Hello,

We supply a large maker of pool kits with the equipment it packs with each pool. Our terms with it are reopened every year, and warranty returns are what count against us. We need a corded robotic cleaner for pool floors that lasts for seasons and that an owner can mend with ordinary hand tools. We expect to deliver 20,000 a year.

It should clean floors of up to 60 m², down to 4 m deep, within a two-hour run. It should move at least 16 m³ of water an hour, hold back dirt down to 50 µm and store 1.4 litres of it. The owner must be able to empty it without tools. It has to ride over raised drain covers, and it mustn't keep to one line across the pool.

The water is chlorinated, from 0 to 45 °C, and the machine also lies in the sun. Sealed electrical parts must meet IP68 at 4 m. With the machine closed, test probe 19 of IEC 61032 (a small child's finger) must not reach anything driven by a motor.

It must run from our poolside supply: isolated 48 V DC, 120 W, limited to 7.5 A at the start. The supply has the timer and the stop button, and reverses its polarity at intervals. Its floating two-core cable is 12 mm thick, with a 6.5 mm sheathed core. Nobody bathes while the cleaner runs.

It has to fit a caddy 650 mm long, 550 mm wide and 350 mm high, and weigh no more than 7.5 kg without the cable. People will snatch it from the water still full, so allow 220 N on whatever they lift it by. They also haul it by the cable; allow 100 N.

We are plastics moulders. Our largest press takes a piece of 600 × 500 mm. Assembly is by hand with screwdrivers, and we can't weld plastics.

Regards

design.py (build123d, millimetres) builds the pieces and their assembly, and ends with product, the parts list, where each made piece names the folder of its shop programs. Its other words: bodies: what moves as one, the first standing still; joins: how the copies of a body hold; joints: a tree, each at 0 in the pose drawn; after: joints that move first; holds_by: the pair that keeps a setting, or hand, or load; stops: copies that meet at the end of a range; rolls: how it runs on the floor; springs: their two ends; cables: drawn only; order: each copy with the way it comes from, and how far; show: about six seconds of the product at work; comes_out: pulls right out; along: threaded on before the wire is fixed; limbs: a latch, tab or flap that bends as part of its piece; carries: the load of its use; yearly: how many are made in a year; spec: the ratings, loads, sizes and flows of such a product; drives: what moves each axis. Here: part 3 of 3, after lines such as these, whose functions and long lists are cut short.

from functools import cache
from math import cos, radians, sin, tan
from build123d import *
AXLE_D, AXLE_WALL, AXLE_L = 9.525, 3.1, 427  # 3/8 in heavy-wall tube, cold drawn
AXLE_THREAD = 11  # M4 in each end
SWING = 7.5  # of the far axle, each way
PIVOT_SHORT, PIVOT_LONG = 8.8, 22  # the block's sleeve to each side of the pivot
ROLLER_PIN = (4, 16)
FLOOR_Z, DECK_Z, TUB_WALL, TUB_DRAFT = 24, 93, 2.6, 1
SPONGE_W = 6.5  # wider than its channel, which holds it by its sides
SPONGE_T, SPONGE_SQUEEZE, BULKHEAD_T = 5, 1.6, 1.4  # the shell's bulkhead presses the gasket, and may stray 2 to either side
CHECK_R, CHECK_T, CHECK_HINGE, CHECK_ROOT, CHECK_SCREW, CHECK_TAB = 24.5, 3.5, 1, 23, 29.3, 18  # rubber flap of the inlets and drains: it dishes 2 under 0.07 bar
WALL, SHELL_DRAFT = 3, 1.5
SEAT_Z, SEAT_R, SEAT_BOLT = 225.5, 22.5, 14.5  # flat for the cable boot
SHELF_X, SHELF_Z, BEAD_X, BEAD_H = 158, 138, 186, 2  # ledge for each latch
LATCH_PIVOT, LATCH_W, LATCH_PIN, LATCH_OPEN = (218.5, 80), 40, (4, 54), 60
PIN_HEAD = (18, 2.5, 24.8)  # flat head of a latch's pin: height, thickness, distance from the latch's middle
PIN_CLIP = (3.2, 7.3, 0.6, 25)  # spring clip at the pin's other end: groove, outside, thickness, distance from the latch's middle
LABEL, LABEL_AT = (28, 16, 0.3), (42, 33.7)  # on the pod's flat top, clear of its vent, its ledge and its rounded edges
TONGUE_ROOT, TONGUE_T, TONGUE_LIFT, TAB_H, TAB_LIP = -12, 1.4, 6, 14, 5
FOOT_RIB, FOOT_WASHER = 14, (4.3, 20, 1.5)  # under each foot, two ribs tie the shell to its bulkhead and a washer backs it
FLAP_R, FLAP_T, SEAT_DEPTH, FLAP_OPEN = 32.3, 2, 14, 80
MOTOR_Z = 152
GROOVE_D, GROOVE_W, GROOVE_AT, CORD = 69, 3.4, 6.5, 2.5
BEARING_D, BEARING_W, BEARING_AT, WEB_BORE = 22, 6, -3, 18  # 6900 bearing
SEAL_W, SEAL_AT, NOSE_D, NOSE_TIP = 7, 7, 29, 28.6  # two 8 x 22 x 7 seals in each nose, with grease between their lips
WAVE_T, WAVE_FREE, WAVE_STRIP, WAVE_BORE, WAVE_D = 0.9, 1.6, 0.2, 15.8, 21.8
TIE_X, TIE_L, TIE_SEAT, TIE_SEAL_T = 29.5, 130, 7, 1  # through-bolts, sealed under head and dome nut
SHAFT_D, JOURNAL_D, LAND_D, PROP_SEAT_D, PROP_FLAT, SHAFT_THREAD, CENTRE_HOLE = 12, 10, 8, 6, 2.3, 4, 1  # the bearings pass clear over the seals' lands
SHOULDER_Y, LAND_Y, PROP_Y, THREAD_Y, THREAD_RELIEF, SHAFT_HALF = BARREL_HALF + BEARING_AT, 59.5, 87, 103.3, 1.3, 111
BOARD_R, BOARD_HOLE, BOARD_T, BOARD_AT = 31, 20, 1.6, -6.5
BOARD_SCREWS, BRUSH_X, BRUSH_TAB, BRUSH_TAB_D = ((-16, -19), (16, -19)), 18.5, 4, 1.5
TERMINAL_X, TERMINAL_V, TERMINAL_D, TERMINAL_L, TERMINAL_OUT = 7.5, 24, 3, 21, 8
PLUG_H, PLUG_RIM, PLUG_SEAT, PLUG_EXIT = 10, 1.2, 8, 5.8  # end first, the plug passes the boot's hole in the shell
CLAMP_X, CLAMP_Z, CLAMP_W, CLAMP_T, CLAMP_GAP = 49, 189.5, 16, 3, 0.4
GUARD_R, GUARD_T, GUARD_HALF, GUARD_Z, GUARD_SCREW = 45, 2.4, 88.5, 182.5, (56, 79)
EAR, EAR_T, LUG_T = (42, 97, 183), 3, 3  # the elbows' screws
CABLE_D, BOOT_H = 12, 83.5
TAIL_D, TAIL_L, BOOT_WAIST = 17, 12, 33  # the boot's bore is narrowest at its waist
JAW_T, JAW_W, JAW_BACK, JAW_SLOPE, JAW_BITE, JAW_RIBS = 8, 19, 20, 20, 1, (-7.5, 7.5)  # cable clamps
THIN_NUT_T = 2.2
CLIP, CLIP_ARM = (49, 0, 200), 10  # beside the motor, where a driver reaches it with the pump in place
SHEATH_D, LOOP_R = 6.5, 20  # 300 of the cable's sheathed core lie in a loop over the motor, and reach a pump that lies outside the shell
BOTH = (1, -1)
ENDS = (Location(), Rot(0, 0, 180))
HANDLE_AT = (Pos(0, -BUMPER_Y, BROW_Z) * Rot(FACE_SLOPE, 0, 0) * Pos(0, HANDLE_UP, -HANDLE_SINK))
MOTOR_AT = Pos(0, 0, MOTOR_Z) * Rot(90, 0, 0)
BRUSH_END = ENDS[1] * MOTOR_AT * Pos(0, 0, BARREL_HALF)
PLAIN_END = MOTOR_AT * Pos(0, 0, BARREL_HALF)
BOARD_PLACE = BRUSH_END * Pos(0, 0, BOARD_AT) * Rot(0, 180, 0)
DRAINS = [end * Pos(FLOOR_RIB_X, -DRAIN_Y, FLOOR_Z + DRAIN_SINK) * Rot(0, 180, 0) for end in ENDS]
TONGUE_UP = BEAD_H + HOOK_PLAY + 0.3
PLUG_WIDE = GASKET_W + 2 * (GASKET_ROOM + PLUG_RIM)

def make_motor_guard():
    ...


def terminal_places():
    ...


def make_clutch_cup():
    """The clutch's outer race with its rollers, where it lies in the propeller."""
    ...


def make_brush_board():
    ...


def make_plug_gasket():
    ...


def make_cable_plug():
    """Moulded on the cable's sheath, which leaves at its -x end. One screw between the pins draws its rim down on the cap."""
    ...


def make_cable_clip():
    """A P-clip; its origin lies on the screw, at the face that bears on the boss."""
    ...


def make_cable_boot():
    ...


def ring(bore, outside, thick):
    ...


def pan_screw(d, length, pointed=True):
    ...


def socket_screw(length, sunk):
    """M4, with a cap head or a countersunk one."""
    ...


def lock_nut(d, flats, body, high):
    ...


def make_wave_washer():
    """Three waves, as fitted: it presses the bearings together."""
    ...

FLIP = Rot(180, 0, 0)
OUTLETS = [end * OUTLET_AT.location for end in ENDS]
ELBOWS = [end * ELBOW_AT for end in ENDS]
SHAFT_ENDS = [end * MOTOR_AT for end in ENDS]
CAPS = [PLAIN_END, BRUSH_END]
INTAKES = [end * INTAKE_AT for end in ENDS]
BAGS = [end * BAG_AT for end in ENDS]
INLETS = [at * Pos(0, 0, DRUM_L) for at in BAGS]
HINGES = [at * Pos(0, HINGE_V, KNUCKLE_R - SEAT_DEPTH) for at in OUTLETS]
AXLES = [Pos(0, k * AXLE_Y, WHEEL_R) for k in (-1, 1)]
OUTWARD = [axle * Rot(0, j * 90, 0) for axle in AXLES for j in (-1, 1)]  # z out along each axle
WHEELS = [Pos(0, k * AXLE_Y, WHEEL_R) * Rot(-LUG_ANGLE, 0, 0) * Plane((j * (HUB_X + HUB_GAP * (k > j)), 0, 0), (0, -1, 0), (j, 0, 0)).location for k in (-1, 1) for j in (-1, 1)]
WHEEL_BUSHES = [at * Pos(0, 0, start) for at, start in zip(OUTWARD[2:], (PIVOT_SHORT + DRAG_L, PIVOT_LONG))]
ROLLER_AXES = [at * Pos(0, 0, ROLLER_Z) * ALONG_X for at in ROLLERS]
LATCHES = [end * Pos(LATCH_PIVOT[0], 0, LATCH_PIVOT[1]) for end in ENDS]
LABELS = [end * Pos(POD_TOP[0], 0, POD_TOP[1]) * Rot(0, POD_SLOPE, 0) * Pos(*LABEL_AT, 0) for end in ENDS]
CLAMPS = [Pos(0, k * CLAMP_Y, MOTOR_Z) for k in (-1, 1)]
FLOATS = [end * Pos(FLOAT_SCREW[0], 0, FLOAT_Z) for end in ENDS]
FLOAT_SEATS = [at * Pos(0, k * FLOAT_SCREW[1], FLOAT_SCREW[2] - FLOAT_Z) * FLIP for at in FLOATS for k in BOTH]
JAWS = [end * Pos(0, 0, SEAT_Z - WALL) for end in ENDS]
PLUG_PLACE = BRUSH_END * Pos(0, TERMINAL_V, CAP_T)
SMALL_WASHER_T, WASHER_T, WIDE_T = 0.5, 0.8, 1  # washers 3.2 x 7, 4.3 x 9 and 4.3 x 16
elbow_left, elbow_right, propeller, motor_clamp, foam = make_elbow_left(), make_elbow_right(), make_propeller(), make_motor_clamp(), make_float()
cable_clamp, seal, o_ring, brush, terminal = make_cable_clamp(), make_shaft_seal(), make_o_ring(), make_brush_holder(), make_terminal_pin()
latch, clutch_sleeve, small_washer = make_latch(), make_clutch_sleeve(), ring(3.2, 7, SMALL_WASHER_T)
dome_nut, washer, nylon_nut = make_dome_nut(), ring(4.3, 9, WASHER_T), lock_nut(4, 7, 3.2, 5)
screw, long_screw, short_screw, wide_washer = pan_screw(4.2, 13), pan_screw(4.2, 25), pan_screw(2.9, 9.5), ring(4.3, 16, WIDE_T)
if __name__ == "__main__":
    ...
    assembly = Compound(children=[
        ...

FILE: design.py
        *[at * Pos(0, 0, BEARING_AT) * ring(14.3, BEARING_D, BEARING_W) for at in CAPS],  # Bearing outer ring
        *[at * Pos(0, 0, BEARING_AT) * ring(JOURNAL_D, 13.8, BEARING_W) for at in CAPS],  # Bearing inner ring
        PLAIN_END * Pos(0, 0, BEARING_AT + BEARING_W) * make_wave_washer(),  # Wave washer-1
        *[at * Pos(0, 0, SEAL_AT + n * SEAL_W) * seal for at in CAPS for n in range(2)],  # Shaft seal
        *[at * Pos(k * TIE_X, 0, TIE_SEAT) * ring(4.5, 7, TIE_SEAL_T) for at in CAPS for k in BOTH],  # Sealing washer
        *[PLAIN_END * Pos(k * TIE_X, 0, TIE_SEAT + TIE_SEAL_T) * socket_screw(TIE_L, False) for k in BOTH],  # Tie screw
        *[BRUSH_END * Pos(-k * TIE_X, 0, TIE_SEAT + TIE_SEAL_T) * dome_nut for k in BOTH],  # Tie nut
        BOARD_PLACE * make_brush_board(),  # Brush board-1
        *[BOARD_PLACE * end * Pos(BRUSH_X, 0, BOARD_T) * brush for end in ENDS],  # Brush holder
        *[BOARD_PLACE * Pos(x, y, BOARD_T) * short_screw for x, y in BOARD_SCREWS],  # Board screw
        *[BRUSH_END * at * terminal for at in terminal_places()],  # Terminal pin
        PLUG_PLACE * make_plug_gasket(),  # Plug gasket-1
        PLUG_PLACE * make_cable_plug(),  # Cable plug-1
        PLUG_PLACE * Pos(0, 0, PLUG_SEAT) * small_washer,  # Plug washer-1
        PLUG_PLACE * Pos(0, 0, PLUG_SEAT + SMALL_WASHER_T) * pan_screw(2.9, 16),  # Plug screw-1
        *[at * Pos(0, 0, PROP_Y) * clutch_sleeve for at in SHAFT_ENDS],  # Clutch sleeve
        *[at * Pos(0, 0, PROP_Y) * make_clutch_cup() for at in SHAFT_ENDS],  # Clutch cup
        *[at * Pos(0, 0, PROP_Y) * Rot(0, 0, 30) * propeller for at in SHAFT_ENDS],  # Propeller
        *[at * Pos(0, 0, THREAD_Y) * wide_washer for at in SHAFT_ENDS],  # Propeller washer
        *[at * Pos(0, 0, THREAD_Y + WIDE_T) * nylon_nut for at in SHAFT_ENDS],  # Propeller nut
        *[at * motor_clamp for at in CLAMPS],  # Motor clamp
        *[at * Pos(k * CLAMP_X, 0, CLAMP_Z - CLAMP_T - MOTOR_Z) * FLIP * long_screw for at in CLAMPS for k in BOTH],  # Motor clamp screw
        Pos(0, 0, MOTOR_Z) * make_motor_guard(),  # Motor guard-1
        *[Pos(j * GUARD_SCREW[0], k * GUARD_SCREW[1], GUARD_Z - EAR_T) * FLIP * screw for j in BOTH for k in BOTH],  # Guard screw
        *[at * foam for at in FLOATS],  # Float
        *[at * wide_washer for at in FLOAT_SEATS],  # Float washer
        *[at * Pos(0, 0, WIDE_T) * screw for at in FLOAT_SEATS],  # Float screw
        Pos(0, 0, SEAT_Z) * make_cable_boot(),  # Cable boot-1
        *[at * cable_clamp for at in JAWS],  # Cable clamp
        *[at * Pos(SEAT_BOLT, 0, WALL) * socket_screw(18, True) for at in JAWS],  # Cable clamp screw
        *[at * Pos(SEAT_BOLT, 0, 0) * FLIP * lock_nut(4, 7, THIN_NUT_T, THIN_NUT_T) for at in JAWS],  # Thin nut
        *[at * Pos(SEAT_BOLT, 0, -JAW_T) * FLIP * washer for at in JAWS],  # Cable clamp washer
        *[at * Pos(SEAT_BOLT, 0, -JAW_T - WASHER_T) * FLIP * nylon_nut for at in JAWS],  # Cable clamp nut
        Pos(*CLIP) * make_cable_clip(),  # Cable clip-1
        Pos(*CLIP) * Pos(0, 0, -2.4) * FLIP * screw,  # Clip screw-1
    ])


# ---------------------------------------------------------------- product
def made(name, material, finish, **more):
    return {name: {"folder": name.lower().replace(" ", "_"), "material": material, "finish": finish, **more}}


def bought(what, *names, **more):
    return {name: {"bought": what, **more} for name in names}


def copies(name, *numbers):
    return [f"{name}-{n}" for n in numbers]


def every(name, count):
    return copies(name, *range(1, count + 1))


def spot(at, *point):
    return [round(v, 3) for v in (at * Pos(*point)).position]


def way(at, *direction):
    return [round(v, 5) for v in (at * Pos(*(direction or (0, 0, 1)))).position - at.position]


def put(names, direction, travel, **more):
    return {"put": [names] if isinstance(names, str) else names, "from": direction, "travel": travel, **more}


def hinge(name, on, at, axis, **more):
    return {"name": name, "type": "hinge", "on": on, "moves": name, "at": spot(at, 0, 0, 0), "axis": axis, **more}


def thread(male, d, pitch, start, end):
    return {"male": male, "d": d, "pitch": pitch, "from": start, "to": end}


def sheath_way():
    """The cable's sheathed core: from the boot round the loop over the motor, through the clip and down to the plug."""
    r, x, z, low = LOOP_R, CLIP[0] + CLIP_ARM, CLIP[2] - SHEATH_D / 2 - 1.2, SEAT_Z - TAIL_L - LOOP_R
    left, right, out, back = [-1, 0, 0], [1, 0, 0], [0, -1, 0], [0, 1, 0]
    end = spot(PLUG_PLACE, -TERMINAL_X - PLUG_WIDE / 2, 0, PLUG_EXIT)
    return [([0, 0, low + r], DOWN), ([-r, 0, low], left), ([-2 * r, -r, z], out), ([-r, -2 * r, z], right), ([x - r, -2 * r, z], right), ([x, -r, z], back), ([x, 0, z], back),
            ([x, end[1] - r, z], back), ([x - r, end[1], end[2] + 9], [-0.87, 0, -0.5]), (end, left)]


UP, DOWN = [0, 0, 1], [0, 0, -1]
BLACK, STEEL = "#1b1b1c plastic", {"material": "stainless steel 316", "finish": "stainless steel"}
MOTOR = "brushed DC motor kit 48 V 120 W, 2800 rpm, 0.3 N m, ferrite stator and wound armature"
NEAR_FAR = ("near", "far")
CLUTCH = "one-way roller clutch 6 x 14 x 16 with plain bearings and D-bore sleeve, stainless, knurled cup, sealed and greased, 1.5 N m"
ROTOR = ["Motor armature-1", "Motor shaft-1", *every("Bearing inner ring", 2), *every("Clutch sleeve", 2), *every("Propeller washer", 2), *every("Propeller nut", 2)]
FLAP_FIXING = ("flap", "flap washer", "flap screw")
UPPER = [name for piece, count in {
    "Upper shell": 1, "Warning label": 2, "Handle": 1, "Handle washer": 2, "Handle screw": 2, "Outlet surround": 2, "Outlet mouth": 2, "Surround screw": 6, "Elbow left": 2, "Elbow right": 2, "Outlet grille": 2, "Elbow screw": 10,
    "Duct screw": 4, "Motor barrel": 1, "Motor stator": 1, "Motor end cap": 1, "Motor brush cap": 1, "Cap O-ring": 2, "Bearing outer ring": 2, "Wave washer": 1, "Shaft seal": 4, "Tie nut": 2,
    "Sealing washer": 4, "Tie screw": 2, "Brush board": 1, "Brush holder": 2, "Board screw": 2, "Terminal pin": 2, "Plug gasket": 1, "Cable plug": 1, "Plug washer": 1, "Plug screw": 1, "Motor clamp": 2,
    "Motor clamp screw": 4, "Motor guard": 1, "Guard screw": 4, "Float": 2, "Float washer": 4, "Float screw": 4, "Cable boot": 1, "Cable clamp": 2, "Cable clamp screw": 2,
    "Thin nut": 2, "Cable clamp washer": 2, "Cable clamp nut": 2, "Cable clip": 1, "Clip screw": 1}.items() for name in every(piece, count)]
PLAIN, BRUSH = way(PLAIN_END), way(BRUSH_END)

# The rotor goes into the brush cap in the open, where the commutator's coned nose lifts the brushes; the barrel comes over it afterwards
motor_steps = [
    put(every("Terminal pin", 2), UP, 0), put("Motor brush cap-1", PLAIN, 25), put("Cap O-ring-2", PLAIN, 15),
    put(["Bearing outer ring-2", "Bearing inner ring-2"], PLAIN, 20),
    {"group": "brush card", "steps": [put("Brush board-1", UP, 0), put(every("Brush holder", 2), PLAIN, 10)]},
    put("@brush card", PLAIN, 15), put(every("Board screw", 2), PLAIN, 15),
    {"group": "rotor", "steps": [put("Motor shaft-1", UP, 0), put("Motor armature-1", PLAIN, 170)]},
    put("@rotor", PLAIN, 80),
    {"group": "barrel", "steps": [put("Motor barrel-1", UP, 0), put("Motor stator-1", PLAIN, 105)]},
    put("@barrel", PLAIN, 170),
    {"group": "end cap", "steps": [put("Motor end cap-1", UP, 0), put("Cap O-ring-1", BRUSH, 15), put("Wave washer-1", BRUSH, 20), put(["Bearing outer ring-1", "Bearing inner ring-1"], BRUSH, 20)]},
    put("@end cap", PLAIN, 80), put(copies("Sealing washer", 1, 2), PLAIN, 15), put(every("Tie screw", 2), PLAIN, 140),
    put(copies("Sealing washer", 3, 4), BRUSH, 15), put(every("Tie nut", 2), BRUSH, 15),
    *(step for n, out in ((1, PLAIN), (2, BRUSH)) for step in (
        put(f"Shaft seal-{2 * n - 1}", out, 55), put(f"Shaft seal-{2 * n}", out, 55), put(f"Clutch sleeve-{n}", out, 30),
        {"group": f"propeller {n}", "steps": [put(f"Clutch cup-{n}", UP, 0), put(f"Propeller-{n}", out, 20)]},
        put(f"@propeller {n}", out, 30), put(f"Propeller washer-{n}", out, 15), put(f"Propeller nut-{n}", out, 15)))]

# The tested motor lies beside the upturned shell: it is plugged to the cable's tail, and the ducts are closed round its noses
pump_steps = [
    {"group": "motor", "steps": motor_steps}, put("@motor", UP, 0),
    put("Plug gasket-1", BRUSH, 10), put("Cable plug-1", BRUSH, 10), put("Plug washer-1", BRUSH, 10), put("Plug screw-1", BRUSH, 45),
    *(step for n, at in enumerate(ELBOWS, 1) for step in (
        put(f"Elbow left-{n}", way(at, -1, 0, 0), 45), put(f"Outlet grille-{n}", way(at, 1, 0, 0), 40), put(f"Elbow right-{n}", way(at, 1, 0, 0), 45),
        put(copies("Elbow screw", *range(5 * n - 4, 5 * n + 1)), way(at, 1, 0, 0), 15)))]

upper_steps = [
    put("Upper shell-1", UP, 0), *(put(f"Warning label-{n}", way(at), 20) for n, at in enumerate(LABELS, 1)), put("Handle-1", way(HANDLE_AT), 30), *(put(every(piece, 2), way(HANDLE_AT * FLIP), 30) for piece in ("Handle washer", "Handle screw")),
    put(every("Thin nut", 2), DOWN, 25), put(every("Cable clamp screw", 2), UP, 25), put("Cable boot-1", UP, 25),
    *(put(every(piece, 2), DOWN, 25) for piece in ("Cable clamp", "Cable clamp washer", "Cable clamp nut")),
    *(step for n, (name, at) in enumerate(zip(NEAR_FAR, OUTLETS), 1) for step in (
        {"group": f"{name} outlet", "steps": [put(f"Outlet surround-{n}", UP, 0), put(f"Outlet flap-{n}", way(at * FLIP), 40), put(f"Outlet mouth-{n}", way(at * FLIP), 40)]},
        put(f"@{name} outlet", way(at), 55), put(copies("Surround screw", 3 * n - 2, 3 * n - 1, 3 * n), way(at * FLIP), 18))),
    {"group": "pump", "steps": pump_steps},
    put("@pump", DOWN, 150), put(every("Motor clamp", 2), DOWN, 90), put(every("Motor clamp screw", 4), DOWN, 30), put(every("Duct screw", 4), DOWN, 20),
    put("Cable clip-1", DOWN, 90), put("Clip screw-1", DOWN, 20),
    put("Motor guard-1", DOWN, 90), put(every("Guard screw", 4), DOWN, 20), put(every("Float", 2), DOWN, 110), put(every("Float washer", 4), DOWN, 50), put(every("Float screw", 4), DOWN, 60)]

order = [
    put("Lower body-1", UP, 0),
    *(step for n, at in enumerate(ROLLER_AXES, 1) for step in (
        {"group": f"small wheel {n}", "steps": [put(f"Small wheel-{n}", UP, 0), put(f"Small wheel pin-{n}", way(at), 20)]}, put(f"@small wheel {n}", DOWN, 45))),
    put(every("Retaining plug", 6), DOWN, 30), put(every("Short screw", 6), DOWN, 15), *(put(every(f"Drain {piece}", 2), DOWN, 15) for piece in FLAP_FIXING),
    *(put(f"Suction tube-{n}", way(end, 0, -1, 0), 25) for n, end in enumerate(ENDS, 1)), put(every("Tube screw", 4), UP, 15),
    put(every("Pivot block", 2), DOWN, 30), *(put(f"Bearing bush-{n}", way(at), 20) for n, at in enumerate(OUTWARD[:2], 1)), put(every("Axle tube", 2), [1, 0, 0], 430),
    put(every("Pivot washer", 2), UP, 10), put(every("Pivot screw with thread lock", 2), UP, 30), put("Drag spring-1", way(OUTWARD[2]), 210),
    *(step for n, at in enumerate(OUTWARD[2:], 1) for step in (put(f"Wheel bush-{n}", way(at), 205), put(f"Axle washer-{n}", way(at), 40))),
    put("Steering pin-1", DOWN, 40),
    *(step for n, at in enumerate(OUTWARD, 1) for step in (
        {"group": f"wheel {n}", "steps": [put(f"Wheel hub-{n}", UP, 0), {"put": [f"Tyre-{n}"], "in_place": "poured"}]},
        put(f"@wheel {n}", way(at), 45), put(f"Wheel washer-{n}", way(at), 20), put(f"Wheel screw with thread lock-{n}", way(at), 25))),
    put("Deck gasket-1", UP, 30),
    *(step for n, at in enumerate(BAGS, 1) for step in (
        {"group": f"bag {n}", "steps": [
            put(f"Bag collar-{n}", UP, 0), *(put(f"Inlet {piece}-{n}", way(at), 15) for piece in FLAP_FIXING),
            {"group": f"sewn bag {n}", "steps": [put(f"Filter bag-{n}", UP, 0), put(f"Bag end-{n}", way(at), 5)]}, put(f"@sewn bag {n}", way(at), 20), {"put": [f"Bag strap-{n}"], "in_place": "wound"}]},
        put(f"@bag {n}", way(at, 0, 1, 0), 75))),
    {"group": "upper body", "steps": upper_steps}, put("@upper body", UP, 120),
    put(every("Latch", 2), UP, 95), *(put(f"Latch pin-{n}", way(at, 0, 1, 0), 55) for n, at in enumerate(LATCHES, 1)),
    *(put(f"Latch clip-{n}", way(at, 1, 0, 0), 15) for n, at in enumerate(LATCHES, 1))]

product = {
    "name": "Jet-driven robotic pool floor cleaner",
    "yearly": 20000,
    "pieces": {
        **made("Upper shell", "ASA", "#12599a plastic"), **made("Lower body", "ASA", "#3e3e40 plastic"), **made("Handle", "ASA", "#d3dcdf plastic"),
        **made("Outlet surround", "ASA", BLACK), **made("Outlet mouth", "ASA", BLACK), **made("Outlet flap", "acetal (POM)", "#2a2a2b plastic"), **made("Outlet grille", "ABS", BLACK),
        **made("Elbow left", "ABS", "#77797c plastic"), **made("Elbow right", "ABS", "#77797c plastic"), **made("Propeller", "PP-GF30", "#e6e4dc plastic"),
        **made("Motor barrel", "stainless steel 316", "stainless steel"), **made("Motor end cap", "PPS-GF40", BLACK), **made("Motor brush cap", "PPS-GF40", BLACK),
        **made("Motor shaft", "stainless steel 316", "stainless steel", threads=[thread(True, SHAFT_THREAD, 0.7, [0, 0, k * SHAFT_HALF], [0, 0, k * (THREAD_Y + THREAD_RELIEF)]) for k in BOTH]),
        **made("Brush board", "FR4", "green"), **made("Plug gasket", "rubber EPDM", "black rubber"),
        **made("Motor clamp", "ABS", "#77797c plastic"), **made("Motor guard", "ABS", "#3e3e40 plastic"), **made("Float", "foam", "white foam"),
        **made("Cable boot", "TPU", "#2a2a2c plastic"), **made("Cable clamp", "ABS", BLACK),
        **made("Suction tube", "ASA", "#101010 plastic"), **made("Bag collar", "ABS", BLACK), **made("Drag spring", "stainless steel 304", "stainless steel"),
        **made("Inlet flap", "rubber EPDM", "black rubber"), **made("Drain flap", "rubber EPDM", "black rubber", folder="inlet_flap"),  # 80 Shore A
        **made("Filter bag", "fabric", "white fabric"), **made("Bag end", "fabric", "white fabric"),  # polyester mesh, 30 microns; the two coarse spare bags are left out
        **made("Wheel hub", "PP", "#a4a8ab plastic"), **made("Tyre", "TPE", "#2d2d2e rubber"),
        **made("Axle tube", "stainless steel 316", "stainless steel", threads=[
            *(thread(False, 4, 0.7, [0, 0, k * AXLE_L / 2], [0, 0, k * (AXLE_L / 2 - AXLE_THREAD)]) for k in BOTH), thread(False, 4, 0.7, [-AXLE_D / 2, 0, 0], [AXLE_D / 2, 0, 0])]),
        **made("Pivot block", "acetal (POM)", BLACK), **made("Bearing bush", "acetal (POM)", BLACK), **made("Wheel bush", "acetal (POM)", BLACK), **made("Steering pin", "acetal (POM)", BLACK),
        **made("Small wheel", "acetal (POM)", "#101010 plastic"), **made("Retaining plug", "ABS", "#3e3e40 plastic"), **made("Latch", "acetal (POM)", BLACK),
        **bought(MOTOR, "Motor stator", material="steel", finish="blackened steel", grams=615), **bought(MOTOR, "Motor armature", material="steel", finish="copper", grams=720),
        **bought("brass brush holder with spring and carbon brush 5 x 6, 8 A", "Brush holder", material="brass", finish="brass", grams=4),  # its two solder tabs aren't drawn
        **bought("grooved terminal pin 3 x 21 for moulding in, tinned brass, 16 A", "Terminal pin", material="brass", finish="brass"),
        **bought("two-pin cable plug, moulded on, IP68, 60 V 10 A", "Cable plug", material="PBT-GF30", finish=BLACK, grams=8),
        **bought("BEARING 6900", "Bearing outer ring", "Bearing inner ring", material="stainless steel 420", finish="stainless steel"),
        **bought(CLUTCH, "Clutch sleeve", "Clutch cup", material="stainless steel 420", finish="stainless steel"),
        **bought(f"wave washer for bearing 6900, {WAVE_BORE} x {WAVE_D} x {WAVE_STRIP}, free height {WAVE_FREE}", "Wave washer", material="stainless spring steel 301", finish="stainless steel"),
        **bought("radial shaft seal 8 x 22 x 7, stainless spring, packed with grease", "Shaft seal", material="rubber FKM", finish="black rubber", grams=4),
        **bought(f"ORING {GROOVE_D}x{CORD}", "Cap O-ring", material="rubber EPDM"),
        **bought("bonded sealing washer M4, 4.5 x 7 x 1", "Sealing washer", **STEEL), **bought("DIN1587 M4", "Tie nut", **STEEL),  # the washer's rubber lip isn't drawn
        **bought(f"through-bolt M4 x {TIE_L}, socket head, with thread lock", "Tie screw", **STEEL, threads=[thread(True, 4, 0.7, [0, 0, -TIE_L], [0, 0, 20 - TIE_L])]),
        **bought("hook-and-loop strap 12 x 280", "Bag strap", material="fabric", finish="black fabric"), **bought(f"nylon P-clip {SHEATH_D}", "Cable clip", material="PA6", finish="white plastic"),
        **bought(f"closed-cell EPDM sponge strip {SPONGE_W} x {SPONGE_T}, soft, 1.3 m", "Deck gasket", material="foam", finish="black foam"),
        **bought("TAPPING 4.2x13", "Tube screw", "Elbow screw", "Duct screw", "Guard screw", "Float screw", "Clip screw", **STEEL), **bought("TAPPING 4.2x16", "Surround screw", **STEEL),
        **bought("TAPPING 4.2x25", "Handle screw", "Motor clamp screw", **STEEL), **bought("TAPPING 2.9x9.5", "Short screw", "Inlet flap screw", "Drain flap screw", "Board screw", **STEEL),
        **bought("TAPPING 2.9x16", "Plug screw", **STEEL), **bought("mudguard washer {} x {} x {}".format(*FOOT_WASHER), "Handle washer", **STEEL),
        **bought("ISO7045 M4x25", "Pivot screw with thread lock", **STEEL), **bought("ISO7045 M4x10", "Wheel screw with thread lock", **STEEL),
        **bought("ISO10642 M4x18", "Cable clamp screw", **STEEL),
        **bought("ISO7089 M4", "Cable clamp washer", **STEEL), **bought("ISO10511 M4", "Cable clamp nut", "Propeller nut", **STEEL),
        **bought("ISO4035 M4", "Thin nut", **STEEL), **bought("ISO7089 M3", "Inlet flap washer", "Drain flap washer", "Plug washer", **STEEL),
        **bought("wide washer 4.3 x 16 x 1", "Pivot washer", "Wheel washer", "Float washer", "Propeller washer", **STEEL), **bought("NYLON M10", "Axle washer"),
        **bought("ISO2338 {}x{}".format(*ROLLER_PIN), "Small wheel pin", **STEEL),
        **bought("hinge pin {} x {}, with a flat head {} high and {} thick, grooved for a clip at the other end".format(*LATCH_PIN, *PIN_HEAD[:2]), "Latch pin", **STEEL),
        **bought(f"E-clip for a {LATCH_PIN[0]} mm pin with a {PIN_CLIP[0]} groove, {PIN_CLIP[2]} thick", "Latch clip", material="stainless spring steel 301", finish="stainless steel"),  # the recesses between its tips aren't drawn
        **bought("self-adhesive label {} x {} x {}, etched UNPLUG SUPPLY FIRST".format(*LABEL), "Warning label", **STEEL)},  # its letters aren't drawn

    "bodies": {
        "lower body": ["Lower body-1", *every("Latch pin", 2), *every("Latch clip", 2)], "upper body": UPPER, "rotor": ROTOR, "near flap": ["Outlet flap-1"], "far flap": ["Outlet flap-2"],
        "far axle": ["Axle tube-2", "Pivot block-2", "Pivot washer-2", "Pivot screw with thread lock-2", "Drag spring-1", *every("Wheel bush", 2), *every("Axle washer", 2),
                     *copies("Wheel washer", 3, 4), *copies("Wheel screw with thread lock", 3, 4)],
        **{f"wheel {n}": [f"Wheel hub-{n}", f"Tyre-{n}"] for n in range(1, 5)}, **{f"small wheel {n}": [f"Small wheel-{n}"] for n in range(1, 7)},
        **{f"latch {n}": [f"Latch-{n}"] for n in (1, 2)}, **{f"{name} propeller": [f"Propeller-{n}", f"Clutch cup-{n}"] for n, name in enumerate(NEAR_FAR, 1)},
        **{f"bag {n}": [f"{piece}-{n}" for piece in ("Bag collar", "Filter bag", "Bag end", "Bag strap", *(f"Inlet {piece}" for piece in FLAP_FIXING))] for n in (1, 2)}},
    "joins": [
        ["Steering pin-1", "Lower body-1", "snap"], ["Motor stator-1", "Motor barrel-1", "glue"], ["Motor armature-1", "Motor shaft-1", "press"],
        ["Bearing outer ring-2", "Motor brush cap-1", "press"], ["Deck gasket-1", "Lower body-1", "press"],
        *([f"Shaft seal-{n}", "Motor end cap-1" if n < 3 else "Motor brush cap-1", "press"] for n in range(1, 5)),
        *([f"Tyre-{n}", f"Wheel hub-{n}", "overmould"] for n in range(1, 5)),
        *(join for n in (1, 2) for join in (
            [f"Bearing bush-{n}", "Lower body-1", "press"], [f"Latch clip-{n}", f"Latch pin-{n}", "snap"], [f"Warning label-{n}", "Upper shell-1", "glue"], [f"Float-{n}", "Upper shell-1", "press"],
            [f"Bag end-{n}", f"Filter bag-{n}", "sew"], [f"Bag strap-{n}", f"Filter bag-{n}", "sew"], [f"Propeller-{n}", f"Clutch cup-{n}", "overmould"],
            [f"Bag strap-{n}", f"Bag collar-{n}", "tie"],  # closed by hook and loop, not knotted
            [f"Bearing inner ring-{n}", "Motor shaft-1", "press"], ["Motor brush cap-1", f"Terminal pin-{n}", "overmould"],
            [f"Terminal pin-{n}", "Brush board-1", "solder"], [f"Brush holder-{n}", "Brush board-1", "solder"], [f"Motor clamp-{n}", "Motor barrel-1", "clamp"],
            [f"Cable clamp-{n}", "Cable boot-1", "clamp"]))],  # the jaws are wedged shut, not screwed across their slit
    "joints": [
        {"name": "upper body", "type": "slide", "on": "lower body", "moves": "upper body", "at": [0, 0, DECK_Z], "axis": UP, "range": [0, 120], "comes_out": True, "holds_by": "hand",
         "after": {"latch 1": LATCH_OPEN, "latch 2": LATCH_OPEN}},
        hinge("rotor", "upper body", MOTOR_AT, [0, 1, 0]),
        # The near clutch locks while the rotor turns forward (+), the far one while it turns back; the other propeller then stands still
        *(hinge(f"{name} propeller", "rotor", at * Pos(0, 0, PROP_Y), [0, 1, 0], holds_by=[f"Clutch cup-{n}", f"Clutch sleeve-{n}"]) for n, (name, at) in enumerate(zip(NEAR_FAR, SHAFT_ENDS), 1)),
        *({"name": f"bag {n}", "type": "slide", "on": "lower body", "moves": f"bag {n}", "at": spot(at, 0, 0, 0), "axis": way(at, 0, 1, 0), "range": [0, 75], "comes_out": True, "holds_by": "hand",
           "after": {"latch 1": LATCH_OPEN, "latch 2": LATCH_OPEN, "upper body": 120}} for n, at in enumerate(BAGS, 1)),
        *(hinge(f"{name} flap", "upper body", at, way(at, -1, 0, 0), range=[0, FLAP_OPEN], holds_by="load") for name, at in zip(NEAR_FAR, HINGES)),
        hinge("far axle", "lower body", AXLES[1], UP, range=[-SWING, SWING], holds_by="load"),
        *(hinge(f"wheel {n}", "lower body" if n < 3 else "far axle", at, [1, 0, 0]) for n, at in enumerate(WHEELS, 1)),
        *(hinge(f"small wheel {n}", "lower body", at, [1, 0, 0]) for n, at in enumerate(ROLLER_AXES, 1)),
        *(hinge(f"latch {n}", "lower body", at, way(at, 0, 1, 0), range=[0, LATCH_OPEN], after={f"tongue {n}": TONGUE_LIFT}, holds_by=[f"Latch-{n}", "Upper shell-1"]) for n, at in enumerate(LATCHES, 1))],
    "limbs": [
        *({"name": f"tongue {n}", "of": f"Latch-{n}", "box": [[-45, -LATCH_W, SHELF_Z - LATCH_PIVOT[1] - 1], [TONGUE_ROOT - 0.3, LATCH_W, SHELF_Z - LATCH_PIVOT[1] + TAB_H + 8]],
           "at": spot(at, TONGUE_ROOT - 0.3, 0, SHELF_Z - LATCH_PIVOT[1] + TONGUE_UP + TONGUE_T / 2), "axis": way(at, 0, 1, 0), "range": [0, TONGUE_LIFT]} for n, at in enumerate(LATCHES, 1)),
        *({"name": f"{kind.lower()} flap {n}", "of": f"{kind} flap-{n}", "box": [[-CHECK_R - 1, -CHECK_R - 1, -1], [CHECK_R + 1, CHECK_ROOT, CHECK_T + 1]],
           "at": spot(at, 0, CHECK_ROOT, CHECK_HINGE), "axis": way(at, -1, 0, 0), "range": [0, lift]} for kind, seats, lift in (("Inlet", INLETS, 65), ("Drain", DRAINS, 25)) for n, at in enumerate(seats, 1))],
    "springs": [{"copy": "Drag spring-1", "from": ["far axle", spot(OUTWARD[2], 0, 0, PIVOT_SHORT)], "to": ["far axle", spot(WHEEL_BUSHES[0], 0, 0, 0)]}],
    "stops": [
        {"joint": "far axle", "at": SWING, "between": ["Wheel bush-1", "Steering pin-1"]}, {"joint": "far axle", "at": -SWING, "between": ["Wheel bush-2", "Lower body-1"]},
        *(stop for n, name in enumerate(NEAR_FAR, 1) for stop in (
            {"joint": f"{name} flap", "at": 0, "between": [f"Outlet flap-{n}", f"Outlet mouth-{n}"]}, {"joint": f"{name} flap", "at": FLAP_OPEN, "between": [f"Outlet flap-{n}", f"Outlet surround-{n}"]},
            {"joint": f"latch {n}", "at": LATCH_OPEN, "between": [f"Latch-{n}", "Lower body-1"]}))],
    "drives": [{"joint": "rotor", "by": ["Motor stator-1", "Motor armature-1"], "rated": 0.3, "peak": 0.9, "speed": 16800, "brake": False}],
    "rolls": {"along": [0, 1, 0], "wheels": [[f"wheel {n}", f"Tyre-{n}"] for n in range(1, 5)]},
    # Supply: one isolated rail, 48 V DC, 2.5 A running and limited to 7.5 A at the start, from the poolside unit (isolating converter behind a 30 mA RCD, fuse, timer, reversing bridge, stop button), a cabinet of its own.
    # Motor: 12 m floating cable of 2 x 1.5 mm2 with its swivel -> boot and clamps -> its sheathed core through the clip -> plug -> terminal pins -> brush board (surge diode, capacitors, chokes) -> brushes.
    # There is no brake, encoder, sensor or fan in the robot; the pool's water cools the motor's barrel. No wheel is driven: the jet pushes with about 8 N at 18 m3/h.
    # Load on the motor: 0.22 N m for the pumping propeller (5 l/s against 0.08 bar) and 0.06 for four seals and the overrunning clutch.
    # The cable comes whole, with boot and plug, and goes into the shell plug first. Its foam jacket ends at the boot; its inner sheath runs on into the plug. Only its first length is drawn
    "cables": [
        {"d": CABLE_D, "finish": "#d4d4d6 plastic", "through": [["upper body", [0, 0, 390], DOWN], ["upper body", [0, 0, SEAT_Z + BOOT_H], DOWN], ["upper body", [0, 0, SEAT_Z - TAIL_L], DOWN]]},
        {"d": SHEATH_D, "finish": "black rubber", "through": [["upper body", *point] for point in sheath_way()]}],
    "order": order,
    "show": [
        {"move": {"near flap": FLAP_OPEN, "inlet flap 1": 60, "inlet flap 2": 60, "rotor": 540, "far propeller": -540}, "seconds": 0.6},
        {"move": {"roll": 50, "far axle": SWING, "rotor": 1080, "far propeller": -1080}, "seconds": 0.4, "steady": True},
        {"move": {"roll": 350, "rotor": 2880, "far propeller": -2880}, "seconds": 1.4, "steady": True},
        {"move": {"near flap": 0}, "seconds": 0.5},
        {"move": {"far flap": FLAP_OPEN, "rotor": 2340, "near propeller": 540}, "seconds": 0.6},
        {"move": {"roll": 250, "far axle": -SWING, "rotor": 1440, "near propeller": 1440}, "seconds": 0.7, "steady": True},
        {"move": {"roll": 0, "rotor": 0, "near propeller": 2880}, "seconds": 1.2, "steady": True},
        {"move": {"far flap": 0, "inlet flap 1": 0, "inlet flap 2": 0}, "seconds": 0.6}],
    "carries": [{"on": ["Lower body-1"], "newtons": 30}],  # both bags full of wet sand
    "spec": {
        "size": [457, 508, None],
        "grams": 5700,
        "loads": [{"on": "Handle-1", "newtons": 220, "way": [0, -0.99, 0.14]}],  # it is snatched from the pool by the handle, before any of its water has drained
        "volts": 48, "watts": 120, "ip": 68, "depth_m": 4, "use": "wet, outdoor", "celsius": [0, 45], "rpm": 2800,
        "flows": [{"of": "water", "bar": 0.1, "in": spot(intake, 0, -25, -36), "out": spot(outlet, 0, -5, -SEAT_DEPTH + 8), "open": {f"{name} flap": FLAP_OPEN, "inlet flap 1": 65, "inlet flap 2": 65},
                   "shut": {f"{name} flap": 0}, "bore": 6} for name, intake, outlet in zip(NEAR_FAR, INTAKES, OUTLETS)]},
}
